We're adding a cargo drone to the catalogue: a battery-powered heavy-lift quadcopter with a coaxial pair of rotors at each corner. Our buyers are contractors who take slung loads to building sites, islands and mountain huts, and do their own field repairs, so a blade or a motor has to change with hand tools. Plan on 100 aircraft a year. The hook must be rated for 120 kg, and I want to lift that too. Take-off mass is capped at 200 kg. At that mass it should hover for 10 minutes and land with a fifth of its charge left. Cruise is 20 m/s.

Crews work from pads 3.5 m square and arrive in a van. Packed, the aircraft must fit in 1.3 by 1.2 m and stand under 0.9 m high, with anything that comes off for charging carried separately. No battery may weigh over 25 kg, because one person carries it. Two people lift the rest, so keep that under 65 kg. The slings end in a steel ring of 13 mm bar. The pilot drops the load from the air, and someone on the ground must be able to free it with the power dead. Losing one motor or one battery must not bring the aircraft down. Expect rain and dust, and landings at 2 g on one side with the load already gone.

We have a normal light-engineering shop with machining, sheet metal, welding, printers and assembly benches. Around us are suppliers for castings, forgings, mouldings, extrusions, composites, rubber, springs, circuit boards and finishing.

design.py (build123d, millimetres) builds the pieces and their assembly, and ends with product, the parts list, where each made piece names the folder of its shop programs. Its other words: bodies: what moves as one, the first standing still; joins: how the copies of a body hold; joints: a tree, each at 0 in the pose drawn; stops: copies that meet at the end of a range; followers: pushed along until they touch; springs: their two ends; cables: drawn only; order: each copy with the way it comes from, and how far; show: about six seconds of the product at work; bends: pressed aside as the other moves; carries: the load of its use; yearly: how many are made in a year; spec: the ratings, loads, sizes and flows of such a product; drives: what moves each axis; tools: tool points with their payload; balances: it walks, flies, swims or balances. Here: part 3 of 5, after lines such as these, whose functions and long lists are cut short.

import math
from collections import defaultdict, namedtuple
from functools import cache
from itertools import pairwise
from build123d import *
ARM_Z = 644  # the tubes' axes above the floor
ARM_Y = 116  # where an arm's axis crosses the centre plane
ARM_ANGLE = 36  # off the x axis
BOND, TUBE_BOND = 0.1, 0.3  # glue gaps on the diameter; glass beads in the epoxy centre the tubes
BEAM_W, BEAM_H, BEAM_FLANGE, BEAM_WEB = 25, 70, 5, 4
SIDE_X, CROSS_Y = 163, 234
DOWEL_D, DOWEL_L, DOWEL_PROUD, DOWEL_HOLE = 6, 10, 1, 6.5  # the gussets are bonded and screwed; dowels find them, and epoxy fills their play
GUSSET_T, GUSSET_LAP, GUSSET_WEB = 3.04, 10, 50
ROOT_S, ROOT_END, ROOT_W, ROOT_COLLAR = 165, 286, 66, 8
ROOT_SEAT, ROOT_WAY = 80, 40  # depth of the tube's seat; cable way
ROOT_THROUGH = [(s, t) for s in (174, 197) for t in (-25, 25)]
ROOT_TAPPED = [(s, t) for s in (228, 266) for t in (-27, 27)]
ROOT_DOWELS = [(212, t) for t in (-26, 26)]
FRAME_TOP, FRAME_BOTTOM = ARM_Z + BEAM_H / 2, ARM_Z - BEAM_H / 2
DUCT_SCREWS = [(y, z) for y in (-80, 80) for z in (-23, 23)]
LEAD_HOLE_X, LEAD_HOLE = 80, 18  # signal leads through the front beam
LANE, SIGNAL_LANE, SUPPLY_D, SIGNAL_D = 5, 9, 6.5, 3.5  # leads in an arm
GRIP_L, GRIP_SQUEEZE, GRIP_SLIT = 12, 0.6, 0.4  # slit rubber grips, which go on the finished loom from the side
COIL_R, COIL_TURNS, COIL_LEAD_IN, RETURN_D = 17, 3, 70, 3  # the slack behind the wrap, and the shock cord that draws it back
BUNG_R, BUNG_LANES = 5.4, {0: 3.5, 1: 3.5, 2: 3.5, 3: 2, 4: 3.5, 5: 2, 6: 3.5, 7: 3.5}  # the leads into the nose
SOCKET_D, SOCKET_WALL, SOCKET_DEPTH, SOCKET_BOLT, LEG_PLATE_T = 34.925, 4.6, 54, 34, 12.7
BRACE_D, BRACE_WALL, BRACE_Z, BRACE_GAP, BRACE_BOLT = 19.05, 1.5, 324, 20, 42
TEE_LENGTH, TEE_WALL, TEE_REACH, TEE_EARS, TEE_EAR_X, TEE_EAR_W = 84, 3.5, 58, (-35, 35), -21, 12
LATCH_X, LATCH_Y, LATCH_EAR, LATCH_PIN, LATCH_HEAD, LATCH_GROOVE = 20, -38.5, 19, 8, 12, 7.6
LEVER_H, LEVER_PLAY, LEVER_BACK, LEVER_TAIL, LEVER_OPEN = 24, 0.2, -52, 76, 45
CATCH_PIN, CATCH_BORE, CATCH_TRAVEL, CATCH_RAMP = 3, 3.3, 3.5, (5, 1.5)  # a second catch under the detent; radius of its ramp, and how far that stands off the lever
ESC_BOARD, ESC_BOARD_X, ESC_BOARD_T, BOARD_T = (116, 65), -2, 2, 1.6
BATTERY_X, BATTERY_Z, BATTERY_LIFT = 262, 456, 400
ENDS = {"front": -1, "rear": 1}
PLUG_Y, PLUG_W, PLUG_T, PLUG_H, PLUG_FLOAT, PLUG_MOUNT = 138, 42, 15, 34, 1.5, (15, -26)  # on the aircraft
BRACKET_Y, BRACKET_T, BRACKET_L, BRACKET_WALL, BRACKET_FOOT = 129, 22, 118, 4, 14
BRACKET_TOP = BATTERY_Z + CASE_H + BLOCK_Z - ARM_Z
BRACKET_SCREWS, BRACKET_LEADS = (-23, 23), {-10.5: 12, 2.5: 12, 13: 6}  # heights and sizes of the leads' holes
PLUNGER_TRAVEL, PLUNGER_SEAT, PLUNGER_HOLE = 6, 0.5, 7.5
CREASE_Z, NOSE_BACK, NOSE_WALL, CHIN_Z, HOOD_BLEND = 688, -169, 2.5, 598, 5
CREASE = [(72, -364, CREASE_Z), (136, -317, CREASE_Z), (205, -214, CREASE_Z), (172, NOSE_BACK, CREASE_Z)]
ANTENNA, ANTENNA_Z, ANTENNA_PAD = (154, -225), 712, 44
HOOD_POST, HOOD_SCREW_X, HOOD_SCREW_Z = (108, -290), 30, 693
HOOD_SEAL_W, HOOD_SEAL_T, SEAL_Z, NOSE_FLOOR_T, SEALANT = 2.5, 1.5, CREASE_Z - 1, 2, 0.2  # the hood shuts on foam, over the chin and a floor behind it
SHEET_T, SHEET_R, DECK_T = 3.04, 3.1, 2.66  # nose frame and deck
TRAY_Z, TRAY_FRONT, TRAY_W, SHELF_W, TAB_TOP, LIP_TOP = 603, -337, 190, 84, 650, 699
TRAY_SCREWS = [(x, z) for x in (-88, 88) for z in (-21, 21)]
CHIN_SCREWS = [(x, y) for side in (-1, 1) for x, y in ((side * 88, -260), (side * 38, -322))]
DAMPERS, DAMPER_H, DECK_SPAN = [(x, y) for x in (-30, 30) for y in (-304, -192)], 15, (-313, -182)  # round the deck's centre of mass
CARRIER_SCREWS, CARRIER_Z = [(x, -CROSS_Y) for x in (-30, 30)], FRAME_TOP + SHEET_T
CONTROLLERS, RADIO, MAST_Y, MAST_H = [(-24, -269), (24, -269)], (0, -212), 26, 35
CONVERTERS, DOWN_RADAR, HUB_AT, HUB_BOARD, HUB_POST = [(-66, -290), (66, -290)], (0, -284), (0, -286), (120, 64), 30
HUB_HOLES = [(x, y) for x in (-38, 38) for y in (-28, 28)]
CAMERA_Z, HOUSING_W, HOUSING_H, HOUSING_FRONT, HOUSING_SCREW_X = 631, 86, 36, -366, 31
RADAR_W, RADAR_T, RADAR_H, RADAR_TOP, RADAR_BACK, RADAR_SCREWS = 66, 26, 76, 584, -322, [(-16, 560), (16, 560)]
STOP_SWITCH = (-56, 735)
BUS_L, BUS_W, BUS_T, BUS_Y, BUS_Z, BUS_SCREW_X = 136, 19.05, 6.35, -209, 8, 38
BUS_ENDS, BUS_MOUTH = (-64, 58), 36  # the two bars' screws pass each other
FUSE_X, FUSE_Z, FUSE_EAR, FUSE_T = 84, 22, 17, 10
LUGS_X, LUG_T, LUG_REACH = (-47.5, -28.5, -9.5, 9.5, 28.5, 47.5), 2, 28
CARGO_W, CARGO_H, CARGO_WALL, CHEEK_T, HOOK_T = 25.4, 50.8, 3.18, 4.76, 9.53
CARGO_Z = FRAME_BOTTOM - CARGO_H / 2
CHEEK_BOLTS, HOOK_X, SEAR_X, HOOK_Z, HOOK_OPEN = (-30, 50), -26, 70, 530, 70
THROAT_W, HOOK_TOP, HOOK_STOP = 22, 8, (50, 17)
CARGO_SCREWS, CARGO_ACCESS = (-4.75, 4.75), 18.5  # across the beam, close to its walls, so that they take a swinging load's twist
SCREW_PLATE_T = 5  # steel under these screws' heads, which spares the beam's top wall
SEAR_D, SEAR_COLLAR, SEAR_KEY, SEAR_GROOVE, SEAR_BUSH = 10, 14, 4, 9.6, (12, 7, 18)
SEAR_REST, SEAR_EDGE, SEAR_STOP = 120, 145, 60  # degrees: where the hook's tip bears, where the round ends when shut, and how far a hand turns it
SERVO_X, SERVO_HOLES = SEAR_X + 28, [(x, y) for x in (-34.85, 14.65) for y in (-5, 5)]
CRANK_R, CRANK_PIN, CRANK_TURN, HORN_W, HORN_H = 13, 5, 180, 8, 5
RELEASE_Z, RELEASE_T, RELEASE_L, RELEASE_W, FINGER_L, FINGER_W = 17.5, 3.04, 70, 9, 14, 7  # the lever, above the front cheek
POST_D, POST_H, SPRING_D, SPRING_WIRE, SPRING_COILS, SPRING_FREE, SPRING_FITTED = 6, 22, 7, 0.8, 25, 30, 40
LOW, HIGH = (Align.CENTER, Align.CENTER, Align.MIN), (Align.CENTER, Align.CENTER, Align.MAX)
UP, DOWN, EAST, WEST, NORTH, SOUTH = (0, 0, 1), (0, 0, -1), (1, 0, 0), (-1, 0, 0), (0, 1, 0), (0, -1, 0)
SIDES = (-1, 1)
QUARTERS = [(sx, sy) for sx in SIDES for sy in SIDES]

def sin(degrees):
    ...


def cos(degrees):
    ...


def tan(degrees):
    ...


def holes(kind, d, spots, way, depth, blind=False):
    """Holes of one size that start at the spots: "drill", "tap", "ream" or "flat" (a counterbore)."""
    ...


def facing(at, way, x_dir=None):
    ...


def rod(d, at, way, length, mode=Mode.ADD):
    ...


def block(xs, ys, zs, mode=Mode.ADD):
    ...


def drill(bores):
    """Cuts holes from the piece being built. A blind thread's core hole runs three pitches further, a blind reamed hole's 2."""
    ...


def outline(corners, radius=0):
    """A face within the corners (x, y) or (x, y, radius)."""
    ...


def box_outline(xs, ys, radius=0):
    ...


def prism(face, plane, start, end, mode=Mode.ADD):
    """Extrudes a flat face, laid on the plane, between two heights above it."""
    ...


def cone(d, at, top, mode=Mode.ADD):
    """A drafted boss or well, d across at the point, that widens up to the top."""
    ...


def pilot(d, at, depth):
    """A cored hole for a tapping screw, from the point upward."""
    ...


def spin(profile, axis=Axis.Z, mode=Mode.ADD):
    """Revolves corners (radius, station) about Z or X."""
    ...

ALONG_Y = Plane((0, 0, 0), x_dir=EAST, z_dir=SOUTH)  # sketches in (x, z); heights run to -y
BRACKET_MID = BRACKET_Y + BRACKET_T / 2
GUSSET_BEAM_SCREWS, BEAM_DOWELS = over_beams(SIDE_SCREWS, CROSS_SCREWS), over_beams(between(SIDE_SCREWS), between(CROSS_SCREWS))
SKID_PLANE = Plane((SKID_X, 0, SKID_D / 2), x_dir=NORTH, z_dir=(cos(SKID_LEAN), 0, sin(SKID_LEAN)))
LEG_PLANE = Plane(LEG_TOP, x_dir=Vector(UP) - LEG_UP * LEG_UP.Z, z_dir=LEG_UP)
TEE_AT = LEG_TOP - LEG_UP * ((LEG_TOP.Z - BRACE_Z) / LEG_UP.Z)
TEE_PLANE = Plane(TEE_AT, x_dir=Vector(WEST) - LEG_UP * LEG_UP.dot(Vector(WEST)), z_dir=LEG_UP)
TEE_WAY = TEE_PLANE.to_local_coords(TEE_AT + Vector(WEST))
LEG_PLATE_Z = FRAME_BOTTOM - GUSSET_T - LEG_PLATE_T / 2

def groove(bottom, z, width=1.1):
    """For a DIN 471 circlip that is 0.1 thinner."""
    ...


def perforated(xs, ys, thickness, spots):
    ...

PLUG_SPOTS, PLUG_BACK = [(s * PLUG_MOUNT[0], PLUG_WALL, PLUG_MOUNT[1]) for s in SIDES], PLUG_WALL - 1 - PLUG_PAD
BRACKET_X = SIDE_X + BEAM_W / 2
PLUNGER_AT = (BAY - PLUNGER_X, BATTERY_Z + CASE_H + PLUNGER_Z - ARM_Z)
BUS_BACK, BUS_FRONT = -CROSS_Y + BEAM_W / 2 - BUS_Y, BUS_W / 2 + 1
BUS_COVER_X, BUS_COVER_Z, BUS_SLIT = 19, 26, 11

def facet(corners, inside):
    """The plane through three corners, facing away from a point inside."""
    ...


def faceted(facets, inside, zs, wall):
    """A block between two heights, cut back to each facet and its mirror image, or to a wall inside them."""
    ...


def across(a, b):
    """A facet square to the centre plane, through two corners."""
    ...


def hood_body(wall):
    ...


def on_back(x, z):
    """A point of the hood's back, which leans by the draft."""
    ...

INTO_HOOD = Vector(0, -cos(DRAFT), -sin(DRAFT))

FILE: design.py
HOOD_HOLES = holes("drill", 3.4, [on_back(s * HOOD_SCREW_X, HOOD_SCREW_Z) + Vector(0, 0.1, 0) for s in SIDES], SOUTH, NOSE_WALL + 0.2) + holes("drill", 12.3, [on_back(*STOP_SWITCH)], INTO_HOOD, NOSE_WALL)


def hood_moulding():
    with BuildPart() as part:
        for s in SIDES:
            cone(6.4, (s * HOOD_POST[0], HOOD_POST[1], CREASE_Z), 730)
        add(hood_body(NOSE_WALL / 2), mode=Mode.INTERSECT)
        add(hood_body(0) - hood_body(NOSE_WALL))
        for s in SIDES:
            rod(12.5, (s * ANTENNA[0], ANTENNA[1], ANTENNA_Z), DOWN, NOSE_WALL, Mode.SUBTRACT)
            pilot(2.7, (s * HOOD_POST[0], HOOD_POST[1], CREASE_Z), 23)
    return part.part


def make_hood():
    with BuildPart() as part:
        add(hood_moulding())
        drill(HOOD_HOLES)
    return part.part


def lowered(corner, z):
    return *corner[:2], z


BAND_Z = 677
CHEEK_FACET = (lowered(CREASE[0], BAND_Z), lowered(CREASE[1], BAND_Z), (120, -306, CHIN_Z))
CHIN = [across(CREASE[0], (66, -357, 622)), across((66, -357, 622), (62, -344, CHIN_Z)), (CREASE[0], CREASE[1], lowered(CREASE[1], BAND_Z)), CHEEK_FACET,
        (CREASE[1], CREASE[2], (152, -274, CHIN_Z))]
CHIN_PANEL, PANEL_DEPTH = [(78, -358, 662), (116, -330, 662), (116, -314, 606), (72, -346, 606)], 3.5
WALL_Y, LIP_Y = -CROSS_Y - BEAM_W / 2, NOSE_BACK - NOSE_WALL - 0.2
CHIN_WALL, CHIN_BACK, CHIN_CLEAR, NOSE_FLOOR_Z = NOSE_WALL + 0.5, WALL_Y - 0.5, ROOT_W / 2 + 5, SEAL_Z - NOSE_FLOOR_T


def beside_root(y, clear):
    """The point of the plan at y that lies so far ahead of the front left arm's axis."""
    return (-clear - (y + ARM_Y) * cos(ARM_ANGLE)) / sin(ARM_ANGLE), y


CHIN_REAR = [across((100, CHIN_BACK, CHIN_Z), (100, CHIN_BACK, CREASE_Z)), [(*beside_root(y, CHIN_CLEAR), z) for y, z in ((CHIN_BACK, CHIN_Z), (CHIN_BACK, CREASE_Z), (-280, CHIN_Z))]]


def behind_chin(more):
    """The plan behind the inner face of the chin's rear wall, and a little more."""
    half = [beside_root(y, CHIN_CLEAR + CHIN_WALL + more) for y in (CHIN_BACK - CHIN_WALL - more, -340)]
    half += [(half[1][0], 0)]
    return outline(half + [(-x, y) for x, y in half[::-1]])


def hood_plan(inset=0):
    half = [corner[:2] for corner in CREASE]
    plan = outline(half + [(-x, y) for x, y in half[::-1]])
    return offset(plan, -inset, kind=Kind.INTERSECTION, mode=Mode.PRIVATE) if inset else plan


def make_hood_seal():
    inner = hood_plan(HOOD_SEAL_W)
    with BuildPart() as part:
        prism(hood_plan() - inner, Plane.XY, 0, HOOD_SEAL_T)
    return part.part

def make_nose_floor():
    """The left of two halves that close the hood's underside behind the chin. They are bedded in sealant on the chin and the deck's carrier; an apron meets the nose frame's shoulder"""
    neck, front, heads = SHELF_W / 2, WALL_Y - SHEET_T, [(arm_frame("front left") * Pos(*at)).position for at in ROOT_THROUGH]
    with BuildPart() as part:
        prism(hood_plan() & behind_chin(0), Plane.XY, NOSE_FLOOR_Z, SEAL_Z)
        block((0, neck), (CHIN_BACK - CHIN_WALL, DECK_SPAN[1]), (CARRIER_Z + DECK_T, SEAL_Z))
        block((neck + SEALANT, TRAY_W / 2), (front - NOSE_WALL, front), (TRAY_SHOULDER_Z - 2, SEAL_Z))
        block((neck + SEALANT, TRAY_W / 2), (front, CHIN_BACK), (TRAY_SHOULDER_Z + SEALANT, SEAL_Z))
        for at in heads:  # blisters over the leg's screws
            rod(13, (at.X, at.Y, NOSE_FLOOR_Z), UP, NOSE_FLOOR_T + 2)
            rod(10, (at.X, at.Y, NOSE_FLOOR_Z), UP, NOSE_FLOOR_T + 0.6, Mode.SUBTRACT)
        block((0, neck + 8), (LIP_Y + 0.3, NOSE_BACK), (FRAME_TOP - 2, SEAL_Z))  # a rail behind the frame's lip
        block((0, neck + 0.3), (LIP_Y - SHEET_T - 0.4, LIP_Y + 0.3), (CARRIER_Z, CREASE_Z), Mode.SUBTRACT)
        drill([b for d, spots in ((17, DAMPERS), (9, CARRIER_SCREWS)) for b in holes("drill", d, [(*at, CARRIER_Z) for at in spots], UP, DAMPER_H)])
        split(bisect_by=Plane.YZ.offset(SEALANT / 2))
    return part.part


def make_mirrored_nose_floor():
    return mirror(make_nose_floor(), Plane.YZ)


def make_chin():
    """A tub whose rear wall goes round the nose frame. The gap round the radar in its floor drains it."""
    inside, face = (0, -280, 650), facet(CHEEK_FACET, (0, -280, 650))
    with BuildPart() as part:
        add(faceted(CHIN + CHIN_REAR, inside, (CHIN_Z, SEAL_Z), 0))
        add(faceted(CHIN + CHIN_REAR, inside, (CHIN_Z + NOSE_WALL, CREASE_Z), CHIN_WALL), mode=Mode.SUBTRACT)
        block((-TRAY_W / 2 - SEALANT, TRAY_W / 2 + SEALANT), (CHIN_BACK - CHIN_WALL - 1, 0), (TRAY_Z, CREASE_Z), Mode.SUBTRACT)
        prism(behind_chin(SEALANT), Plane.XY, NOSE_FLOOR_Z, CREASE_Z, Mode.SUBTRACT)
        sunk = outline([tuple(face.to_local_coords(Vector(c)))[:2] for c in CHIN_PANEL], 2)
        panel = extrude(face.offset(1) * sunk, amount=1 + PANEL_DEPTH, dir=-face.z_dir, mode=Mode.PRIVATE)
        backing = extrude(face.offset(-1) * Face(sunk.wire().offset_2d(NOSE_WALL)), amount=PANEL_DEPTH + NOSE_WALL - 1, dir=-face.z_dir, mode=Mode.PRIVATE)
        for s in SIDES:
            add(backing if s > 0 else backing.mirror(Plane.YZ))
            add(panel if s > 0 else panel.mirror(Plane.YZ), mode=Mode.SUBTRACT)
            post = (s * HOOD_POST[0], HOOD_POST[1], CHIN_Z)
            rod(12, post, UP, CREASE_Z - CHIN_Z)
            drill(holes("flat", 8, [post], UP, CREASE_Z - CHIN_Z - 4) + holes("drill", 4, [post], UP, CREASE_Z - CHIN_Z))
        for at in CHIN_SCREWS:
            rod(11, (*at, CHIN_Z), UP, TRAY_Z - CHIN_Z)
        drill(holes("drill", 3.6, [(*at, CHIN_Z) for at in CHIN_SCREWS + HUB_POSTS], UP, TRAY_Z - CHIN_Z))
        prism(box_outline((-HOUSING_W / 2 - 0.4, HOUSING_W / 2 + 0.4), (CAMERA_Z - HOUSING_H / 2 - 0.4, CAMERA_Z + HOUSING_H / 2 + 0.4), 8.4), ALONG_Y, 345, 400, Mode.SUBTRACT)
        block((-24.4, 24.4), (-400, TRAY_FRONT + 1), (CHIN_Z, CAMERA_Z), Mode.SUBTRACT)
        prism(box_outline((-26, 26), (DOWN_RADAR[1] - 21, DOWN_RADAR[1] + 21), 5), Plane.XY, CHIN_Z, TRAY_Z, Mode.SUBTRACT)
    return part.part


TRAY_PATH = [(LIP_Y - SHEET_T / 2, LIP_TOP), (LIP_Y - SHEET_T / 2, FRAME_TOP + SHEET_T / 2), (WALL_Y - SHEET_T / 2, FRAME_TOP + SHEET_T / 2),
             (WALL_Y - SHEET_T / 2, TRAY_Z + SHEET_T / 2), (TRAY_FRONT + SHEET_T / 2, TRAY_Z + SHEET_T / 2), (TRAY_FRONT + SHEET_T / 2, TAB_TOP)]  # the sheet's middle, in (y, z)
TRAY_SHOULDER_Z, TRAY_TAPER = FRAME_TOP - 7, (-314, -326)
CONVERTER_SCREWS = [(x, y + dy) for x, y in CONVERTERS for dy in (-14, 14)]
DOWN_RADAR_SCREWS = [(DOWN_RADAR[0] + dx, DOWN_RADAR[1]) for dx in (-17, 17)]
HUB_POSTS = [(HUB_AT[0] + x, HUB_AT[1] + y) for x, y in HUB_HOLES]


def on_floor(spots):
    return [(*at, TRAY_Z) for at in spots]


TRAY_HOLES = [
    *holes("tap", 3, [(s * HOOD_SCREW_X, LIP_Y, HOOD_SCREW_Z) for s in SIDES], SOUTH, SHEET_T), *holes("drill", 4.5, [(*at, FRAME_TOP) for at in CARRIER_SCREWS], UP, SHEET_T),
    *holes("drill", 10, [(x, y, FRAME_TOP) for x, y in DAMPERS if y > -CROSS_Y], UP, SHEET_T),
    *holes("drill", 4.5, [(x, WALL_Y, ARM_Z + z) for x, z in TRAY_SCREWS], SOUTH, SHEET_T), *holes("drill", LEAD_HOLE + 0.5, [(s * LEAD_HOLE_X, WALL_Y, ARM_Z) for s in SIDES], SOUTH, SHEET_T),
    *holes("tap", 3, on_floor(CHIN_SCREWS + HUB_POSTS), UP, SHEET_T),
    *holes("drill", 3.4, on_floor(CONVERTER_SCREWS + DOWN_RADAR_SCREWS), UP, SHEET_T), *holes("drill", 8, on_floor([DOWN_RADAR]), UP, SHEET_T),
    *holes("drill", 4.5, [(s * HOUSING_SCREW_X, TRAY_FRONT, CAMERA_Z) for s in SIDES], NORTH, SHEET_T), *holes("drill", 24, [(0, TRAY_FRONT, CAMERA_Z - 4)], NORTH, SHEET_T)]


TRAY_WAYS = [(Vector(b) - Vector(a)).normalized() for a, b in pairwise(TRAY_PATH)]
TRAY_TURNS = [round(a.cross(b).Z) for a, b in pairwise(TRAY_WAYS)]  # 1: to the left


def sheet_face(side):
    """Corners and radii of the nose frame's left or right face."""
    lefts = [Vector(-way.Y, way.X) * side * SHEET_T / 2 for way in TRAY_WAYS]
    shifts = [lefts[0], *(a + b for a, b in pairwise(lefts)), lefts[-1]]
    radii = [0, *(SHEET_R + SHEET_T * (turn != side) for turn in TRAY_TURNS), 0]
    return [(y + shift.X, z + shift.Y, r) for (y, z), shift, r in zip(TRAY_PATH, shifts, radii)]


def make_nose_frame():
    """One bent sheet: lip, shelf, wall, floor and camera tab"""
    w, neck = TRAY_W / 2, SHELF_W / 2
    with BuildPart() as part:
        prism(outline(sheet_face(1) + sheet_face(-1)[::-1]), Plane.YZ, -w, w)
        for s in SIDES:
            block((s * neck, s * w), (WALL_Y - 5, 0), (TRAY_SHOULDER_Z, 800), Mode.SUBTRACT)
            prism(outline([(s * w, TRAY_TAPER[0]), (s * (neck + 2), TRAY_TAPER[1]), (s * (neck + 2), -400), (s * w, -400)]), Plane.XY, 500, 800, Mode.SUBTRACT)
        drill(TRAY_HOLES)
    return part.part


CONTROLLER_SCREWS = [(x, y + dy) for x, y in CONTROLLERS for dy in (-20, 20)]
RADIO_SCREWS = [(RADIO[0] + dx, RADIO[1]) for dx in (-16, 16)]
MASTS = [(0, RADIO[1] + s * MAST_Y) for s in SIDES]
DECK_HOLES = [*holes("drill", 4.5, [(*at, 0) for at in DAMPERS], UP, DECK_T), *holes("drill", 3.4, [(*at, 0) for at in CONTROLLER_SCREWS + RADIO_SCREWS + MASTS], UP, DECK_T)]


def make_deck():
    with BuildPart() as part:
        prism(box_outline((-48, 48), DECK_SPAN, 8), Plane.XY, 0, DECK_T)
        drill(DECK_HOLES)
    return part.part


CARRIER_HOLES = holes("drill", 4.5, [(*at, 0) for at in DAMPERS + CARRIER_SCREWS], UP, DECK_T)


def make_deck_carrier():
    """Reaches forward from the shelf, so that the gel mounts stand at the deck's corners"""
    with BuildPart() as part:
        prism(box_outline((-SHELF_W / 2, SHELF_W / 2), DECK_SPAN, 8), Plane.XY, 0, DECK_T)
        prism(box_outline((-20, 20), (DECK_SPAN[0] + 16, WALL_Y - 6), 6), Plane.XY, 0, DECK_T, Mode.SUBTRACT)
        drill(CARRIER_HOLES)
    return part.part


CAMERA_SIZE, CONTROLLER_SIZE, RADIO_SIZE, CONVERTER_SIZE = (28, 22, 24), (44, 56, 20), (48, 40, 18), (40, 44, 22)


def make_sensor_housing():
    """Holds the camera in the chin's window and the forward radar below it."""
    w, h, (cw, cd, ch) = HOUSING_W / 2, HOUSING_H / 2, CAMERA_SIZE
    with BuildPart() as part:
        prism(box_outline((-w, w), (CAMERA_Z - h, CAMERA_Z + h), 8), ALONG_Y, -TRAY_FRONT, -HOUSING_FRONT)
        chamfer(part.edges().group_by(Axis.Y)[0], 3)
        neck = [(TRAY_FRONT, CAMERA_Z), (-354, CAMERA_Z), (-349, RADAR_TOP), (RADAR_BACK, RADAR_TOP), (RADAR_BACK, 540), (RADAR_BACK + 5, 540), (RADAR_BACK + 5, CHIN_Z - 4, 3), (TRAY_FRONT, CHIN_Z - 4)]
        prism(outline(neck), Plane.YZ, -24, 24)
        block((-cw / 2 - 0.2, cw / 2 + 0.2), (TRAY_FRONT, TRAY_FRONT - cd - 0.1), (CAMERA_Z - ch / 2 - 0.2, CAMERA_Z + ch / 2 + 0.2), Mode.SUBTRACT)
        rod(14.5, (0, TRAY_FRONT, CAMERA_Z), SOUTH, 40, Mode.SUBTRACT)
        block((-4, 4), (TRAY_FRONT, TRAY_FRONT - 8), (RADAR_TOP, CAMERA_Z), Mode.SUBTRACT)  # the radar's lead
        spots = [(s * HOUSING_SCREW_X, TRAY_FRONT, CAMERA_Z) for s in SIDES]
        drill(holes("drill", 4.5, spots, SOUTH, 40) + holes("flat", 9, [(x, y - 20, z) for x, y, z in spots], SOUTH, 20))
        drill(holes("drill", 4.5, [(x, RADAR_BACK, z) for x, z in RADAR_SCREWS], NORTH, 5))
    return part.part


def case(size, edge, bores=()):
    """A bought box that stands on z = 0."""
    with BuildPart() as part:
        prism(box_outline((-size[0] / 2, size[0] / 2), (-size[1] / 2, size[1] / 2), edge), Plane.XY, 0, size[2])
        chamfer(part.edges().group_by(Axis.Z)[-1], edge / 2)
        if bores:
            drill(bores)
    return part.part


def base_holes(d, spots):
    return holes("tap", d, [(*at, 0) for at in spots], UP, 8)


UNIT_HOLES = {"Flight controller": base_holes(3, [(0, -20), (0, 20)]), "Radio": base_holes(3, [(-16, 0), (16, 0)]), "Converter": base_holes(3, [(0, -14), (0, 14)]),
              "Down radar": base_holes(3, [(-17, 0), (17, 0)]), "Forward radar": base_holes(4, [(x, z - RADAR_TOP + RADAR_H / 2) for x, z in RADAR_SCREWS])}


def finned(size, name):
    with BuildPart() as part:
        add(case(size, 3, UNIT_HOLES[name]))
        with Locations((0, 0, size[2])):
            with GridLocations(5, 0, 7, 1):
                Box(2.5, size[1] - 10, 3, align=HIGH, mode=Mode.SUBTRACT)
    return part.part


def make_flight_controller():
    return case(CONTROLLER_SIZE, 4, UNIT_HOLES["Flight controller"])


def make_radio():
    return finned(RADIO_SIZE, "Radio")


def make_converter():
    return finned(CONVERTER_SIZE, "Converter")


def make_down_radar():
    return case((50, 40, 14), 4.5, UNIT_HOLES["Down radar"])


def make_forward_radar():
    return case((RADAR_W, RADAR_H, RADAR_T), 6, UNIT_HOLES["Forward radar"])


def make_camera():
    with BuildPart() as part:
        Box(CAMERA_SIZE[0], CAMERA_SIZE[2], CAMERA_SIZE[1], align=LOW)
        Cylinder(7, CAMERA_SIZE[1] + 6, align=LOW)
    return part.part


def make_satellite_receiver():
    with BuildPart() as part:
        Cylinder(32, 14, align=LOW)
        fillet(part.edges().group_by(Axis.Z)[-1], 3)
        drill(holes("drill", 3.4, [(0, s * MAST_Y, 0) for s in SIDES], UP, 4) + holes("flat", 6.5, [(0, s * MAST_Y, 4) for s in SIDES], UP, 10))
    return part.part


def make_antenna():
    with BuildPart() as part:
        spin([(0, -18), (6, -18), (6, 0), (21, 0), (21, 8), (18.5, 10), (17.5, 46, 3), (0, 46)])
    return part.part


def make_stop_switch():
    with BuildPart() as part:
        spin([(0, -20), (5, -20), (5, -12), (6, -12), (6, 0), (8, 0), (8, 2), (4.5, 2), (4.5, 4), (0, 4)])
    return part.part


def make_power_switch():
    with BuildPart() as part:
        spin([(0, -12), (6, -12), (6, 0), (8, 0), (8, 2), (4.5, 2), (4.5, 4), (0, 4)])
    return part.part


def make_hub_board():
    l, w = HUB_BOARD[0] / 2, HUB_BOARD[1] / 2
    with BuildPart() as part:
        prism(box_outline((-l, l), (-w, w), 2), Plane.XY, 0, BOARD_T)
        drill(holes("drill", 3.2, [(*at, 0) for at in HUB_HOLES], UP, BOARD_T))
    return part.part


# ================================================================ cargo release
SEAR_R, SPACER_D, SPACER_BORE, SLEEVE_BODY, SPIGOT_H = SEAR_D / 2 - 0.015, 12, 8.2, 14, 4.5
JOURNAL_R, SEAR_END = SPACER_D / 2 - 0.02, CARGO_W / 2 + CHEEK_T
CARGO_HOLES = [*holes("drill", 5.5, [(s * SIDE_X, y, CARGO_H / 2) for s in SIDES for y in CARGO_SCREWS], DOWN, CARGO_WALL),
               *holes("drill", CARGO_ACCESS, [(s * SIDE_X, 0, -CARGO_H / 2) for s in SIDES], UP, CARGO_WALL), *holes("drill", SLEEVE_BODY + 0.5, [(x, CARGO_W / 2, 0) for x in CHEEK_BOLTS], SOUTH, CARGO_W)]
CARGO_HALF, HOOK_ROOF = SIDE_X + BEAM_W / 2, FRAME_BOTTOM - CARGO_H - HOOK_Z


def make_cargo_beam():
    with BuildPart() as part:
        Box(2 * CARGO_HALF, CARGO_W, CARGO_H)
        Box(2 * CARGO_HALF, CARGO_W - 2 * CARGO_WALL, CARGO_H - 2 * CARGO_WALL, mode=Mode.SUBTRACT)
        drill(CARGO_HOLES)
    return part.part


def make_screw_plate():
    """Lies under the cargo beam's top wall, at its end, and bears on it close to the side walls."""
    half = CARGO_W / 2 - CARGO_WALL - 0.2
    return perforated((-BEAM_W / 2, BEAM_W / 2), (-half, half), SCREW_PLATE_T, [(0, y, 5.5) for y in CARGO_SCREWS])


def polar(r, degrees):
    return Vector(r * cos(degrees), r * sin(degrees))


SEAR_AT, SEAR_TURN = Vector(SEAR_X, 0), 2 * math.degrees(math.atan2(CRANK_R, SERVO_X - SEAR_X))
SPRING_EYE = polar(FINGER_L, 90 + SEAR_TURN / 2)
SPRING_START = SEAR_AT + SPRING_EYE - Vector(FINGER_W / 2 + SPRING_FITTED, 0)
POSTS = [SPRING_START - Vector(POST_D / 2, 0), SEAR_AT - Vector(FINGER_L + 1, 0)]  # for the spring, and the lever's stop
SLEEVES = [*[(x, CARGO_Z - HOOK_Z) for x in CHEEK_BOLTS], HOOK_STOP]
SERVO_SCREWS = [(SERVO_X - x, y) for x, y in SERVO_HOLES]
CHEEK_HOLES = [*holes("ream", SPACER_D, [(*at, CHEEK_T) for at in (*SLEEVES, (HOOK_X, 0), (SEAR_X, 0))], DOWN, CHEEK_T),
               *holes("tap", 4, [(*at, CHEEK_T) for at in SERVO_SCREWS] + [(at.X, at.Y, CHEEK_T) for at in POSTS], DOWN, CHEEK_T)]


def make_cheek():
    """y = 0 is the height of the hook's pivot; the sling's ring goes up into the throat. The servo sits in the window."""
    top, half, end = CARGO_Z - HOOK_Z + 16, THROAT_W / 2, SERVO_X + 42
    corners = [(HOOK_X - 18, top, 8), (HOOK_X - 18, -16, 8), (-half - 5, -16, 3), (-half, -6, 6), (-half, HOOK_ROOF, 8), (half, HOOK_ROOF, 8), (half, -6, 6), (half + 5, -16, 3),
               (end, -16, 8), (end, 16, 8), (SERVO_X, 16, 20), (CHEEK_BOLTS[1] + 14, top, 8)]
    with BuildPart() as part:
        prism(outline(corners), Plane.XY, 0, CHEEK_T)
        prism(box_outline((SERVO_X - 10.5, SERVO_X + 30.7), (-10.4, 10.4), 0.8), Plane.XY, 0, CHEEK_T, Mode.SUBTRACT)
        drill(CHEEK_HOLES)
    return part.part


HOOK_HOLES = holes("ream", SPACER_D, [(0, 0, HOOK_T / 2)], DOWN, HOOK_T)
TO_STOP = Vector(HOOK_STOP) - Vector(HOOK_X, 0)
HOOK_OVER = math.degrees(math.atan2(TO_STOP.Y, TO_STOP.X) - math.asin((HOOK_TOP + SLEEVE_BODY / 2) / TO_STOP.length))  # it lifts so far off the sear


def make_hook():
    """The load beam, about its pivot. The ring slides off its straight top. Its tip bears on the sear, and its nose turns the sear aside when it is pushed shut."""
    rest, along = Vector(SEAR_X - HOOK_X, 0) + polar(SEAR_R, SEAR_REST), polar(1, SEAR_REST - 90)
    tip, belly = rest + along * 1.2, rest - along * (rest.Y + 12) / along.Y
    tail = Vector(-30, HOOK_ROOF - 4).rotate(Axis.Z, HOOK_OPEN)
    with BuildPart() as part:
        with BuildSketch():
            add(outline([(0, -12), (belly.X, -12, 40), (tip.X, tip.Y, 0.5), (tip.X - (HOOK_TOP - tip.Y) * tan(25), HOOK_TOP, 1), (0, HOOK_TOP)]).faces())
            Circle(12)
            SlotCenterPoint(tail / 2, (0, 0), 8)
        extrude(amount=HOOK_T / 2, both=True)
        drill(HOOK_HOLES)
    return part.part


HOOK_GAP = (CARGO_W - HOOK_T) / 2 - 0.2


def spigot(shoulder, end, r):
    """Corners from a spigot's end to the rim of its shoulder."""
    return [(JOURNAL_R - 0.3, end), (JOURNAL_R, end + math.copysign(0.3, shoulder - end)), (JOURNAL_R, shoulder), (r, shoulder)]


HOOK_BUSH_ENDS = spigot(HOOK_GAP, CARGO_W / 2, 9), spigot(0, -SPIGOT_H, 9)
BEAM_SLEEVE_ENDS = spigot(CARGO_W, CARGO_W + SPIGOT_H, SLEEVE_BODY / 2), spigot(0, -SPIGOT_H, SLEEVE_BODY / 2)


def spacer(top, bottom):
    with BuildPart() as part:
        spin([(SPACER_BORE / 2, top[0][1]), *top, *bottom[::-1], (SPACER_BORE / 2, bottom[0][1])])
    return part.part


def make_hook_bush():
    """Two meet inside the hook; each is spigoted into a cheek."""
    return spacer(*HOOK_BUSH_ENDS)


def make_beam_sleeve():
    """Its spigots line the cheeks up. Two cross the hollow beam, and the third stops the hook."""
    return spacer(*BEAM_SLEEVE_ENDS)


SEAR_SEAT, SEAR_SHOULDER = SEAR_END + 1.1, SEAR_END + RELEASE_Z
SEAR_GROOVES = (-SEAR_SEAT - 1.1, SEAR_SHOULDER + RELEASE_T + 0.05)
SEAR_TIP, SEAR_TOP = SEAR_GROOVES[0] - 2, SEAR_GROOVES[1] + 3
SEAR_JOURNAL = [(SEAR_R - 0.5, SEAR_TIP), (SEAR_R, SEAR_TIP + 0.5), (SEAR_R, SEAR_SEAT), (SEAR_COLLAR / 2, SEAR_SEAT)]
SEAR_STUB = [(SEAR_R - 0.5, SEAR_TOP), (SEAR_R, SEAR_TOP - 0.5), (SEAR_R, SEAR_SHOULDER), (SEAR_COLLAR / 2, SEAR_SHOULDER)]


def make_sear():
    """Half of it is cut away where the hook's tip passes. The flat on its stub keys the lever."""
    with BuildPart() as part:
        spin([(0, SEAR_TIP), *SEAR_JOURNAL, *SEAR_STUB[::-1], (0, SEAR_TOP)])
        for z in SEAR_GROOVES:
            groove(SEAR_GROOVE, z)
        block((0, 10), (-10, 10), (-HOOK_T / 2 - 1, HOOK_T / 2 + 1), Mode.SUBTRACT)
        block((SEAR_KEY, 10), (-10, 10), (SEAR_SHOULDER, SEAR_TOP), Mode.SUBTRACT)
    return part.part


LANYARD_AT = Vector(RELEASE_L, -(CRANK_PIN + RELEASE_W) / 2).rotate(Axis.Z, SEAR_TURN / 2)
RELEASE_HOLES = [*holes("drill", 4, [LANYARD_AT], UP, RELEASE_T), *holes("drill", 2, [SPRING_EYE], UP, RELEASE_T)]


def make_release_lever():
    """As it stands shut. The spring holds it against the servo's crank pin, which only pushes, so that the hook or a hand can turn the sear too."""
    heel = 180 + SEAR_STOP + math.degrees(math.asin((FINGER_W + POST_D) / 2 / (FINGER_L + 1)))
    with BuildSketch(mode=Mode.PRIVATE) as key:
        Circle(SEAR_D / 2 + 0.1)
        split(bisect_by=Plane(polar(SEAR_KEY + 0.1, SEAR_EDGE + 90), z_dir=polar(1, SEAR_EDGE + 90)), keep=Keep.BOTTOM)
    with BuildPart() as part:
        with BuildSketch():
            Circle(CRANK_PIN / 2 + RELEASE_W - 2)
            SlotCenterPoint(LANYARD_AT - polar(RELEASE_L / 2, SEAR_TURN / 2), LANYARD_AT, RELEASE_W)
            for end in (SPRING_EYE, polar(FINGER_L + 1, heel)):
                SlotCenterPoint(end / 2, end, FINGER_W)
            add(key.sketch, mode=Mode.SUBTRACT)
        extrude(amount=RELEASE_T)
        drill(RELEASE_HOLES)
    return part.part


def make_release_spring():
    """Hooked on a post and in the lever; it pulls 6 N when shut."""
    return ring(SPRING_D, SPRING_D - 2 * SPRING_WIRE, 0, SPRING_FITTED)


def make_release_post():
    with BuildPart() as part:
        Cylinder(POST_D / 2, POST_H, align=LOW)
        hexagon(7, 0, 4)
        Cylinder(2, 4.5, align=HIGH)
        with Locations((0, 0, RELEASE_Z + RELEASE_T / 2)):  # a groove keeps the spring's loop
            Torus(POST_D / 2 - 0.1, 0.6, mode=Mode.SUBTRACT)
    return part.part


SERVO_EAR, SERVO_TOP, SPLINE_D = 2.5, 11.6, 5.9


def make_servo_case():
    """Standard 40 x 20 case; the ears' underside is z = 0."""
    with BuildPart() as part:
        block((-30.3, 10.1), (-10, 10), (-26.7, 10))
        prism(box_outline((-37.35, 17.15), (-10, 10), 1.6), Plane.XY, 0, SERVO_EAR)
        Cylinder(6.5, SERVO_TOP, align=LOW)
        drill(holes("drill", 4.4, [(*at, 0) for at in SERVO_HOLES], UP, SERVO_EAR) + holes("flat", SPLINE_D + 0.1, [(0, 0, SERVO_TOP)], DOWN, 6))
    return part.part


def make_servo_output():
    """The spline, with a horn and its crank pin screwed on."""
    with BuildPart() as part:
        rod(SPLINE_D, (0, 0, SERVO_TOP - 6), UP, 9.8)
        with BuildSketch(Plane.XY.offset(SERVO_TOP + 0.5)):
            SlotCenterPoint((0, CRANK_R / 2), (0, CRANK_R), HORN_W)
        extrude(amount=HORN_H - 0.5)
        rod(CRANK_PIN, (0, CRANK_R, SERVO_TOP + 1), UP, RELEASE_Z + RELEASE_T - SERVO_TOP)
    return part.part


# ================================================================ standard parts
FAMILIES = {"Cap screw": "ISO4762", "Button screw": "ISO7380", "Tapping screw": "TAPPING", "Lock nut": "ISO10511", "Thin nut": "ISO4035", "Washer": "ISO7089"}
HEADS = {"ISO4762": {3: (5.5, 3), 4: (7, 4), 5: (8.5, 5), 6: (10, 6), 8: (13, 8)}, "ISO7380": {3: (5.7, 1.65), 4: (7.6, 2.2), 5: (9.5, 2.75), 6: (10.5, 3.3), 8: (14, 4.4)},
         "TAPPING": {2.9: (5.5, 2.4), 3.5: (6.6, 2.9)}}
KEYS = {"ISO4762": {3: 2.5, 4: 3, 5: 4, 6: 5, 8: 6}, "ISO7380": {3: 2, 4: 2.5, 5: 3, 6: 4, 8: 5}}
NUTS = {"ISO10511": {4: (7, 3.2, 5), 5: (8, 4.7, 6.2), 8: (13, 6.8, 9.2)}, "ISO4035": {8: (13, 4, 4), 12: (18, 6, 6)}}
WASHERS = {5: (10, 5.3, 1), 8: (16, 8.4, 1.6), 12: (24, 13, 2.5)}


def hexagon(flats, z0, z1, mode=Mode.ADD):
    prism(outline([(flats / 2 / cos(30) * cos(60 * k), flats / 2 / cos(30) * sin(60 * k)) for k in range(6)]), Plane.XY, z0, z1, mode)


def thread_of(name):
    """Diameter and length in a name such as ISO4762 M5x20."""
    return [float(v) for v in name.split()[-1].lstrip("M").split("x")]


def standard_of(piece):
    """ISO4762 M5x20 for Cap screw M5x20."""
    family, size = piece.rsplit(" ", 1)
    return f"{FAMILIES[family]} {size}"


def make_standard(piece):
    kind, (d, *length) = standard_of(piece).split()[0], thread_of(piece)
    r = d / 2
    with BuildPart() as part:
        if kind in NUTS:
            flats, body, top = NUTS[kind][d]
            hexagon(flats, 0, body)
            Cylinder(0.45 * flats, top, align=LOW)
            Cylinder(r, top, align=LOW, mode=Mode.SUBTRACT)
        elif kind == "ISO7089":
            add(ring(*WASHERS[d][:2], 0, WASHERS[d][2]))
        else:
            across_head, high = HEADS[kind][d]
            h, tip = across_head / 2, (0.1 * d, 0.8 * d) if kind == "TAPPING" else (0.38 * d, 0.12 * d)
            crown = [(h, 0.9 * high), (0.9 * h, high)] if kind == "ISO4762" else [(h, 0.15 * high), (0.85 * h, 0.5 * high), (0.45 * h, high)]
            spin([(0, -length[0]), (tip[0], -length[0]), (r, tip[1] - length[0]), (r, 0), (h, 0), *crown, (0, high)])
            hexagon(KEYS[kind][d] if kind in KEYS else 0.6 * d, 0.4 * high, high, Mode.SUBTRACT)
    return part.part


def ring(outside, inside, z0, z1):
    with BuildPart() as part:
        spin([(inside / 2, z0), (outside / 2, z0), (outside / 2, z1), (inside / 2, z1)])
    return part.part


def make_liner(hole, length):
    """Keeps leads off the edges of a hole."""
    return ring(hole - BOND, hole - 1.6, 0, length)


def slit_insert(bore, lanes):
    """A rubber plug for a bore, with a tapered nose. Each lead (x, y, d) is pressed into its hole through a slit."""
    r = (bore + GRIP_SQUEEZE) / 2
    with BuildPart() as part:
        spin([(0, 0), (r, 0), (r, GRIP_L - 2), (r - 0.7, GRIP_L), (0, GRIP_L)])
        for x, y, d in lanes:
            rod(d, (x, y, 0), UP, GRIP_L, Mode.SUBTRACT)
            if x or y:
                with Locations(Pos(x, y) * Rot(0, 0, math.degrees(math.atan2(y, x)))):
                    Box(r, GRIP_SLIT, GRIP_L, align=(Align.MIN, Align.CENTER, Align.MIN), mode=Mode.SUBTRACT)
    return part.part


def make_lead_grip():
    """In the mouth of an arm root it closes on the six leads; the shock cord is knotted behind its middle."""
    return slit_insert(ROOT_WAY, [*[(x * LANE, y * LANE, SUPPLY_D) for x, y in QUARTERS], *[(0, y * SIGNAL_LANE, SIGNAL_D) for y in SIDES], (0, 0, RETURN_D)])


def make_lead_bung():
    return slit_insert(LEAD_HOLE - 1.6, [(BUNG_R * cos(45 * lane), BUNG_R * sin(45 * lane), d) for lane, d in BUNG_LANES.items()])


def make_bush(bore, outside, length, flange):
    with BuildPart() as part:
        spin([(bore / 2, 1), (flange / 2, 1), (flange / 2, 0), (outside / 2, 0), (outside / 2, 1 - length), (bore / 2, 1 - length)])
    return part.part


LATCH_GROOVE_Z = -2 * LATCH_EAR - 1


def make_latch_pin():
    r, tip = LATCH_PIN / 2, LATCH_GROOVE_Z - 2
    with BuildPart() as part:
        spin([(0, tip), (r - 0.5, tip), (r, tip + 0.5), (r, 0), (LATCH_HEAD / 2, 0), (LATCH_HEAD / 2, 1.5), (LATCH_HEAD / 2 - 0.5, 2), (0, 2)])
        groove(LATCH_GROOVE, LATCH_GROOVE_Z, 0.9)
    return part.part


def make_dowel():
    with BuildPart() as part:
        Cylinder(DOWEL_D / 2, DOWEL_L, align=HIGH)
        chamfer(part.edges().filter_by(GeomType.CIRCLE), 0.4)
    return part.part


def make_circlip(bottom, width, lug, gap, thickness=1):
    with BuildPart() as part:
        with BuildSketch():
            with Locations((0, 0.2 * width)):
                Circle(bottom / 2 + 0.8 * width)
            Rectangle(gap + 6.4, bottom / 2 + lug, align=(Align.CENTER, Align.MAX))
            Circle(bottom / 2 + lug, mode=Mode.INTERSECT)
            Circle(bottom / 2, mode=Mode.SUBTRACT)
            Rectangle(gap, bottom, align=(Align.CENTER, Align.MAX), mode=Mode.SUBTRACT)
        extrude(amount=thickness)
    return part.part


def make_standoff(d, length):
    with BuildPart() as part:
        hexagon(HEADS["ISO4762"][d][0], 0, length)
        rod(d, (0, 0, 0), DOWN, 6)
        rod(d, (0, 0, length), DOWN, 7, Mode.SUBTRACT)
    return part.part


MAST_HOLES = holes("tap", 3, [(0, 0, 0)], UP, 8) + holes("tap", 3, [(0, 0, MAST_H)], DOWN, 8)


def make_mast():
    with BuildPart() as part:
        hexagon(5.5, 0, MAST_H)
        drill(MAST_HOLES)
    return part.part


def make_detent_body():
    with BuildPart() as part:
        spin([(1.7, 0), (2.5, 0), (3, -0.5), (3, -14), (0, -14), (0, -8.6), (1.8, -8.6), (1.8, -0.2), (1.7, -0.2)])
        block((-3, 3), (-0.5, 0.5), (-14, -12.8), Mode.SUBTRACT)
    return part.part


def make_detent_ball():
    with BuildPart() as part:
        with Locations((0, 0, -0.75)):
            Sphere(1.75)
    return part.part


def make_catch_body():
    with BuildPart() as part:
        Cylinder(3, 10, align=LOW)
        hexagon(7, 10, 14)
        Cylinder(CATCH_PIN / 2 + 0.03, 14, align=LOW, mode=Mode.SUBTRACT)
    return part.part


def make_catch_pin():
    r = CATCH_PIN / 2
    with BuildPart() as part:
        spin([(0, LEVER_PLAY - CATCH_TRAVEL), (r - 0.8, LEVER_PLAY - CATCH_TRAVEL), (r, 1 - CATCH_TRAVEL), (r, 14.2), (3.5, 14.2), (3.5, 19, 2), (6, 22, 1), (6, 25, 1.5), (0, 25)])
    return part.part


def make_slug(d, length):
    with BuildPart() as part:
        Cylinder(d / 2, length, align=LOW)
    return part.part


def make_plunger_body():
    with BuildPart() as part:
        Cylinder(6, 20, align=HIGH)
        hexagon(14, 0, 7)
        Cylinder(3.03, 60, mode=Mode.SUBTRACT)
    return part.part


def make_plunger_pin():
    with BuildPart() as part:
        spin([(0, -26), (2, -26), (3, -25), (3, 7.3), (7.7, 7.3), (8, 15, 8), (12.5, 21, 2), (12, 28, 5), (0, 31.3)])
    return part.part


def make_damper_foot():
    with BuildPart() as part:
        Cylinder(7.2, 1.5, align=LOW)
        Cylinder(2, 10, align=HIGH)
    return part.part


def make_damper_rubber():
    with BuildPart() as part:
        spin([(0, 1.5), (7.5, 1.5), (7.5, DAMPER_H - 1.5), (3.14, DAMPER_H - 1.5), (3.14, DAMPER_H - 5), (0, DAMPER_H - 5)])
    return part.part


def make_damper_head():
    with BuildPart() as part:
        spin([(0, DAMPER_H - 5), (3.12, DAMPER_H - 5), (3.12, DAMPER_H - 1.5), (7.2, DAMPER_H - 1.5), (7.2, DAMPER_H), (2, DAMPER_H), (2, DAMPER_H - 4), (0, DAMPER_H - 4)])
    return part.part


# ================================================================ where each copy goes, and in what order
PLACES, BODIES = defaultdict(list), defaultdict(list)
JOINS, JOINTS, STOPS, BENDS, FOLLOWERS, SPRINGS, DRIVES, CABLES = [], [], [], [], [], [], [], []
STOWED, HOME = {}, Location()
CORNERS = {"front left": (1, -1), "front right": (-1, -1), "rear left": (1, 1), "rear right": (-1, 1)}
FLANKS, LEVELS = {"left": 1, "right": -1}, {"upper": 1, "lower": -1}


def xyz(vector):
    return [round(v, 4) for v in Vector(vector)]


def turned_over(side):
    return Rot(0 if side > 0 else 180, 0, 0)


class Stage:
    """Places copies in one frame, on one body, and writes down the steps that bring them there."""

    def __init__(self, frame=HOME, body="frame", steps=None):
        self.frame, self.body, self.steps = frame, body, [] if steps is None else steps

    def at(self, place=HOME, body=None):
        return Stage(self.frame * place, body or self.body, self.steps)

    def aside(self, place=HOME, body=None):
        return Stage(self.frame * place, body or self.body)

    def point(self, at):
        return xyz((self.frame * Pos(Vector(at))).position)

    def way(self, way):
        return xyz((self.frame * Pos(Vector(way))).position - self.frame.position)

    def copy(self, piece, place=HOME):
        PLACES[piece].append(self.frame * place)
        BODIES[self.body].append(f"{piece}-{len(PLACES[piece])}")
        return BODIES[self.body][-1]

    def step(self, copies, way, travel, then=None, **words):
        """then: the further move that brings them out of a tight place."""
        moves = {"path": [self.way(Vector(way) * travel), self.way(then)]} if then else {"from": self.way(way), "travel": travel}
        self.steps.append({"put": list(copies), **moves, **words})
        return copies

    def put(self, piece, places, way=UP, travel=40, **words):
        return self.step([self.copy(piece, place) for place in places], way, travel, **words)

    def one(self, piece, place=HOME, way=UP, travel=40, **words):
        return self.put(piece, [place], way, travel, **words)[0]

    def screws(self, piece, spots, way, clear=1, then=None):
        return self.nuts(piece, spots, -Vector(way), thread_of(piece)[1] + clear, then)

    def nuts(self, piece, spots, way, travel=16, then=None):
        return self.put(piece, [facing(at, way) for at in spots], way, travel, then=then)

    def take(self, name, group, way, travel, then=None):
        self.steps.append({"group": name, "steps": group.steps})
        self.step([f"@{name}"], way, travel, then)

    def joint(self, name, kind, on, at, axis, **words):
        JOINTS.append({"name": name, "type": kind, "on": on, "moves": name, "at": self.point(at), "axis": self.way(axis), **words})

    def via(self, at, way):
        return [self.body, self.point(at), self.way(Vector(way).normalized())]


def stop(joint, at, *between):
    STOPS.append({"joint": joint, "at": at, "between": list(between)})


def join(how, first, *others):
    JOINS.extend([first, other, how] for other in others)


def arm_frame(corner):
    sx, sy = CORNERS[corner]
    return facing((0, sy * ARM_Y, ARM_Z), UP, (sx * cos(ARM_ANGLE), sy * sin(ARM_ANGLE), 0))


def pin_side(corner):
    return -math.prod(CORNERS[corner])


def side_beam_frame(side):
    return Pos(side * SIDE_X, 0, ARM_Z) * Rot(0, 0, side * 90)

def build_frame(main):
    handed = {corner: arm_frame(corner) * turned_over(pin_side(corner)) for corner in CORNERS}
    lift, face = (BEAM_H + GUSSET_T) / 2, BEAM_H / 2 + GUSSET_T

    def lay(name, piece, place, corners, spots, how, proud):
        """A member gets its dowels, and is laid on the lower gussets."""
        member = main.aside()
        copy = member.one(piece, place)
        for z in SIDES:
            heads = [(handed[corner] * Pos(*at)).position + Vector(0, 0, z * (face + proud)) for corner in corners for at in spots]
            join(how, copy, *member.nuts("Frame dowel", heads, (0, 0, z), DOWEL_L + 2))
        main.take(name, member, UP, 80)
        return copy

    lower = main.put("Gusset", [Pos(0, 0, -lift) * frame for frame in handed.values()])
    beams = {end: lay(f"{end} beam", f"{end.title()} beam", Pos(0, sy * CROSS_Y, ARM_Z), [f"{end} {flank}" for flank in FLANKS], BEAM_DOWELS[2:], "press", DOWEL_PROUD) for end, sy in ENDS.items()}
    liners = main.nuts("Liner 18", [(s * LEAD_HOLE_X, BEAM_W / 2 - CROSS_Y, ARM_Z) for s in SIDES], SOUTH, BEAM_W + 5)
    join("glue", beams["front"], *liners)
    for side, liner in zip(SIDES, liners):
        join("press", liner, main.one("Lead bung", facing((side * LEAD_HOLE_X, BEAM_W / 2 - CROSS_Y, ARM_Z), SOUTH, (side, 0, 0)), NORTH, GRIP_L + 2))
    for flank, side in FLANKS.items():
        beams[flank] = lay(f"{flank} beam", "Side beam", side_beam_frame(side), [f"{end} {flank}" for end in ENDS], BEAM_DOWELS[:2], "press", DOWEL_PROUD)
        for z, d in BRACKET_LEADS.items():
            join("glue", beams[flank], *main.nuts(f"Liner {d}", [(side * (SIDE_X - BEAM_W / 2), -BRACKET_MID, ARM_Z + z)], (side, 0, 0), BEAM_W + BRACKET_FOOT))
    roots = {corner: lay(f"{corner} root", "Arm root", frame, [corner], ROOT_DOWELS, "glue", 0) for corner, frame in handed.items()}
    upper = main.put("Gusset", [Pos(0, 0, lift) * frame for frame in handed.values()])
    for corner, *gussets in zip(CORNERS, lower, upper):
        node = main.at(handed[corner])
        for z, gusset in zip(SIDES, gussets):
            join("glue", gusset, roots[corner], *[beams[word] for word in corner.split()])
            node.screws("Button screw M5x10", [(*at, z * face) for at in GUSSET_BEAM_SCREWS], (0, 0, -z))
            node.screws("Button screw M5x16", [(*at, z * face) for at in ROOT_TAPPED], (0, 0, -z))
    return roots


def at_corner(plane, corner):
    """The front left plane, carried to another corner."""
    sx, sy = CORNERS[corner]
    origin, x_dir, z_dir = (Vector(sx * v.X, -sy * v.Y, v.Z) for v in (plane.origin, plane.x_dir, plane.z_dir))
    return facing(origin, z_dir, x_dir)


def build_gear(main):
    gear, boss = main.aside(), BRACE_D / 2 + TEE_WALL + 0.5
    for flank, side in FLANKS.items():
        leg = gear.aside()
        skid = leg.one("Skid", Rot(0, 0, 90 - 90 * side) * SKID_PLANE.location)
        for corner in (f"front {flank}", f"rear {flank}"):
            join("clamp", leg.at(at_corner(TEE_PLANE, corner)).one("Tee", travel=380), skid)
            top, weldment = leg.at(at_corner(LEG_PLANE, corner)), leg.aside()
            plate = weldment.one("Leg plate", Pos(0, 0, LEG_PLATE_Z - ARM_Z) * arm_frame(corner) * turned_over(pin_side(corner)))
            join("weld", plate, weldment.one("Leg socket", top.frame, DOWN))
            top.take(f"{corner} leg socket", weldment, UP, SOCKET_DEPTH + 5)
            out = Vector(0, pin_side(corner), 0)
            top.screws("Cap screw M5x45", [out * SOCKET_D / 2 + Vector(0, 0, -SOCKET_BOLT)], -out)
            top.nuts("Lock nut M5", [-out * SOCKET_D / 2 + Vector(0, 0, -SOCKET_BOLT)], -out)
        gear.take(f"{flank} skid", leg, (side, 0, 0), TEE_REACH)
        if side > 0:
            gear.put("Brace", [Rot(0, 0, turn) * facing((0, TEE_AT.Y, BRACE_Z), TEE_PLANE.y_dir, EAST) for turn in (0, 180)], WEST, TEE_REACH)
    for corner in CORNERS:
        tee, out = gear.at(at_corner(TEE_PLANE, corner)), Vector(0, pin_side(corner), 0)
        ears = [Vector(TEE_EAR_X, 0, z) for z in TEE_EARS]
        tee.screws("Cap screw M4x35", [TEE_WAY * BRACE_BOLT + out * boss], -out)
        tee.screws("Cap screw M4x20", [at + out * TEE_EAR_W / 2 for at in ears], -out)
        tee.nuts("Lock nut M4", [TEE_WAY * BRACE_BOLT - out * boss] + [at - out * TEE_EAR_W / 2 for at in ears], -out)
    main.take("landing gear", gear, DOWN, 60)
    for corner in CORNERS:
        main.at(arm_frame(corner)).screws("Cap screw M5x90", [(*at, BEAM_H / 2 + GUSSET_T) for at in ROOT_THROUGH], DOWN)


def lug_spot(side, k, pole):
    """The mouth of the k-th lug from the middle; plus is the upper bar."""
    return Vector(side * LUGS_X[3 + k], BUS_Y + LUG_REACH, ARM_Z + pole * (BUS_Z + BUS_T + 4.5))


def fuse_frame(side):
    return Pos(side * FUSE_X, BEAM_W / 2 - CROSS_Y, ARM_Z + FUSE_Z) * Rot(0, 90 - 90 * side, 0)


def build_bus(main):
    bus = main.aside(Pos(0, BUS_Y, ARM_Z))
    bus.one("Bus holder")
    for turn in (0, 180):
        bar = bus.at(Rot(0, turn, 0) * Pos(0, 0, BUS_Z))
        bar.one("Bus bar")
        bar.screws("Tapping screw 3.5x16", [(x, 0, BUS_T) for x in BUS_ENDS], DOWN)
        for k, x in enumerate(LUGS_X):
            bar.one("Lug" if turn or k % 3 == 1 else "Arm fuse", Pos(x, 0, BUS_T))
        bar.screws("Cap screw M5x10", [(x, 0, BUS_T + LUG_T) for x in LUGS_X], DOWN)
    main.take("bus", bus, NORTH, 40)
    bus = main.at(bus.frame)
    bus.screws("Button screw M4x8", [(s * BUS_SCREW_X, BUS_BACK + 4, 0) for s in SIDES], SOUTH, 72, (0, 0, 60))
    bus.one("Bus cover", way=NORTH, travel=72)
    bus.screws("Tapping screw 2.9x9.5", [(s * BUS_COVER_X, BUS_FRONT + 2.5, 0) for s in SIDES], SOUTH, 52, (0, 0, 60))
    for side in SIDES:
        fuse = main.at(fuse_frame(side))
        fuse.one("Fuse holder", way=NORTH)
        fuse.screws("Button screw M4x8", [(FUSE_EAR, 4, 0)], SOUTH, 25)
        duct = main.at(side_beam_frame(side) * Pos(0, BEAM_W / 2, 0))
        duct.one("Duct", way=NORTH)
        duct.screws("Button screw M4x8", [(x, 3, z) for x, z in DUCT_SCREWS], SOUTH, 25, (0, 0, 90))


def plug_frame(side):
    return Pos(side * BATTERY_X, -PLUG_Y, ARM_Z + BRACKET_TOP)


BRACKETS = {"front left": "Mirrored bracket", "front right": "Bracket", "rear left": "Rear bracket", "rear right": "Mirrored rear bracket"}


def build_brackets(main):
    front = {}
    for corner, (sx, sy) in CORNERS.items():
        end, flank = corner.split()
        hand = sx * sy
        bracket = main.aside(Pos(sx * BRACKET_X, sy * BRACKET_Y, ARM_Z) * Rot(0, 0, 90 - 90 * sx))
        copy = bracket.one(BRACKETS[corner])
        if end == "front":
            plug = Stage(plug_frame(sx) * Rot(0, 0, 180), steps=bracket.steps)
            plug.step([plug.copy(piece) for piece in ("Battery plug", "Plug rubber", "Plug foot")], UP, 40)
            plug.screws("Button screw M4x10", [(x, y + BRACKET_WALL, z) for x, y, z in PLUG_SPOTS], SOUTH)
            plunger = bracket.at(facing((PLUNGER_AT[0], hand * (BRACKET_T - PLUNGER_SEAT), PLUNGER_AT[1]), (0, hand, 0), EAST))
            pin = plunger.at(body=f"{flank} plunger").copy("Plunger pin")
            plunger.step([plunger.copy("Plunger body"), pin], UP, 30)
            plunger.joint(f"{flank} plunger", "slide", "frame", (0, 0, 0), UP, range=[0, PLUNGER_TRAVEL])
            front[flank] = copy, pin
        main.take(f"{corner} bracket", bracket, (sx, 0, 0), 30)
        main.at(bracket.frame).screws("Cap screw M6x16", [(-BEAM_WEB, hand * BRACKET_T / 2, z) for z in BRACKET_SCREWS], EAST, 40, (0, 0, 90))
    return front


def build_release(main):
    """In this frame x and y lie in the cheeks, and z points forward."""
    release, half = main.aside(Pos(0, 0, HOOK_Z) * ALONG_Y.location), CARGO_W / 2
    level = Stage(steps=release.steps)
    beam = level.one("Cargo beam", Pos(0, 0, CARGO_Z))
    join("glue", beam, *[level.one("Screw plate", Pos(s * SIDE_X, 0, FRAME_BOTTOM - CARGO_WALL - SCREW_PLATE_T), DOWN, 5, then=(s * 40, 0, 0)) for s in SIDES])
    cheeks = {-1: release.one("Cheek", Pos(0, 0, -SEAR_END), DOWN)}
    sleeves = release.put("Beam sleeve", [Pos(*at, -half) for at in SLEEVES])
    release.one("Hook bush", Pos(HOOK_X, 0, -half))
    hook = release.at(body="hook").one("Hook", Pos(HOOK_X, 0, 0))
    release.one("Hook bush", Pos(HOOK_X, 0, half) * turned_over(-1))
    cheeks[1] = release.one("Cheek", Pos(0, 0, half))
    bolts, grip = [*SLEEVES, (HOOK_X, 0)], SEAR_END + WASHERS[8][2]
    for z, cheek in cheeks.items():
        join("press", cheek, *release.nuts("Sear bush", [(SEAR_X, 0, z * SEAR_END)], (0, 0, z)))
        release.nuts("Washer M8", [(*at, z * SEAR_END) for at in bolts], (0, 0, z))
    release.screws("Cap screw M8x50", [(*at, grip) for at in bolts], DOWN)
    release.nuts("Lock nut M8", [(*at, -grip) for at in bolts], DOWN)
    face, shaft = release.at(Pos(0, 0, SEAR_END)), release.at(Pos(SEAR_AT), "sear")
    servo = face.step([face.copy("Servo case", Pos(SERVO_X, 0, 0) * Rot(0, 0, 180)), face.at(body="release").copy("Servo output", Pos(SERVO_X, 0, 0))], UP, 40)
    face.screws("Button screw M4x8", [(*at, SERVO_EAR) for at in SERVO_SCREWS], DOWN)
    _, post = face.put("Release post", [Pos(at) for at in POSTS], UP, 8)
    sear = shaft.one("Sear", Rot(0, 0, SEAR_EDGE + 90), travel=45)
    lever = shaft.one("Release lever", Pos(0, 0, SEAR_SHOULDER), travel=12)
    for z, way in zip(SEAR_GROOVES, (DOWN, UP)):
        join("snap", shaft.one("Sear circlip", Pos(0, 0, z + 0.05) * Rot(0, 0, SEAR_EDGE + 180), way, 8), sear)
    anchor = SPRING_START + Vector(0, 0, RELEASE_Z + RELEASE_T / 2)
    spring = face.one("Release spring", facing(anchor, EAST), travel=12)
    main.take("cargo release", release, DOWN, 60)
    main.screws("Cap screw M5x16", [(s * SIDE_X, y, FRAME_BOTTOM - CARGO_WALL - SCREW_PLATE_T) for s in SIDES for y in CARGO_SCREWS], UP, CARGO_H)
    release.joint("release", "hinge", "frame", (SERVO_X, 0, 0), DOWN, range=[0, CRANK_TURN])
    release.joint("sear", "hinge", "frame", SEAR_AT, DOWN, range=[0, SEAR_STOP])
    release.joint("hook", "hinge", "frame", (HOOK_X, 0, 0), DOWN, range=[-HOOK_OVER, HOOK_OPEN], after={"release": CRANK_TURN}, holds_by=[hook, sear])
    FOLLOWERS.append({"joint": "sear", "between": [lever, servo[1]], "toward": -1})
    SPRINGS.append({"copy": spring, "from": ["frame", face.point(anchor)], "to": ["sear", face.point(anchor + Vector(SPRING_FITTED, 0))]})
    stop("sear", SEAR_STOP, lever, post)
    stop("hook", -HOOK_OVER, hook, sleeves[-1])
    stop("hook", HOOK_OPEN, hook, beam)
    DRIVES.append({"joint": "release", "by": servo, "rated": 1, "peak": 3.2, "speed": 300, "brake": False})  # 1200 N on the hook takes 0.45 N m here, with a dry tip
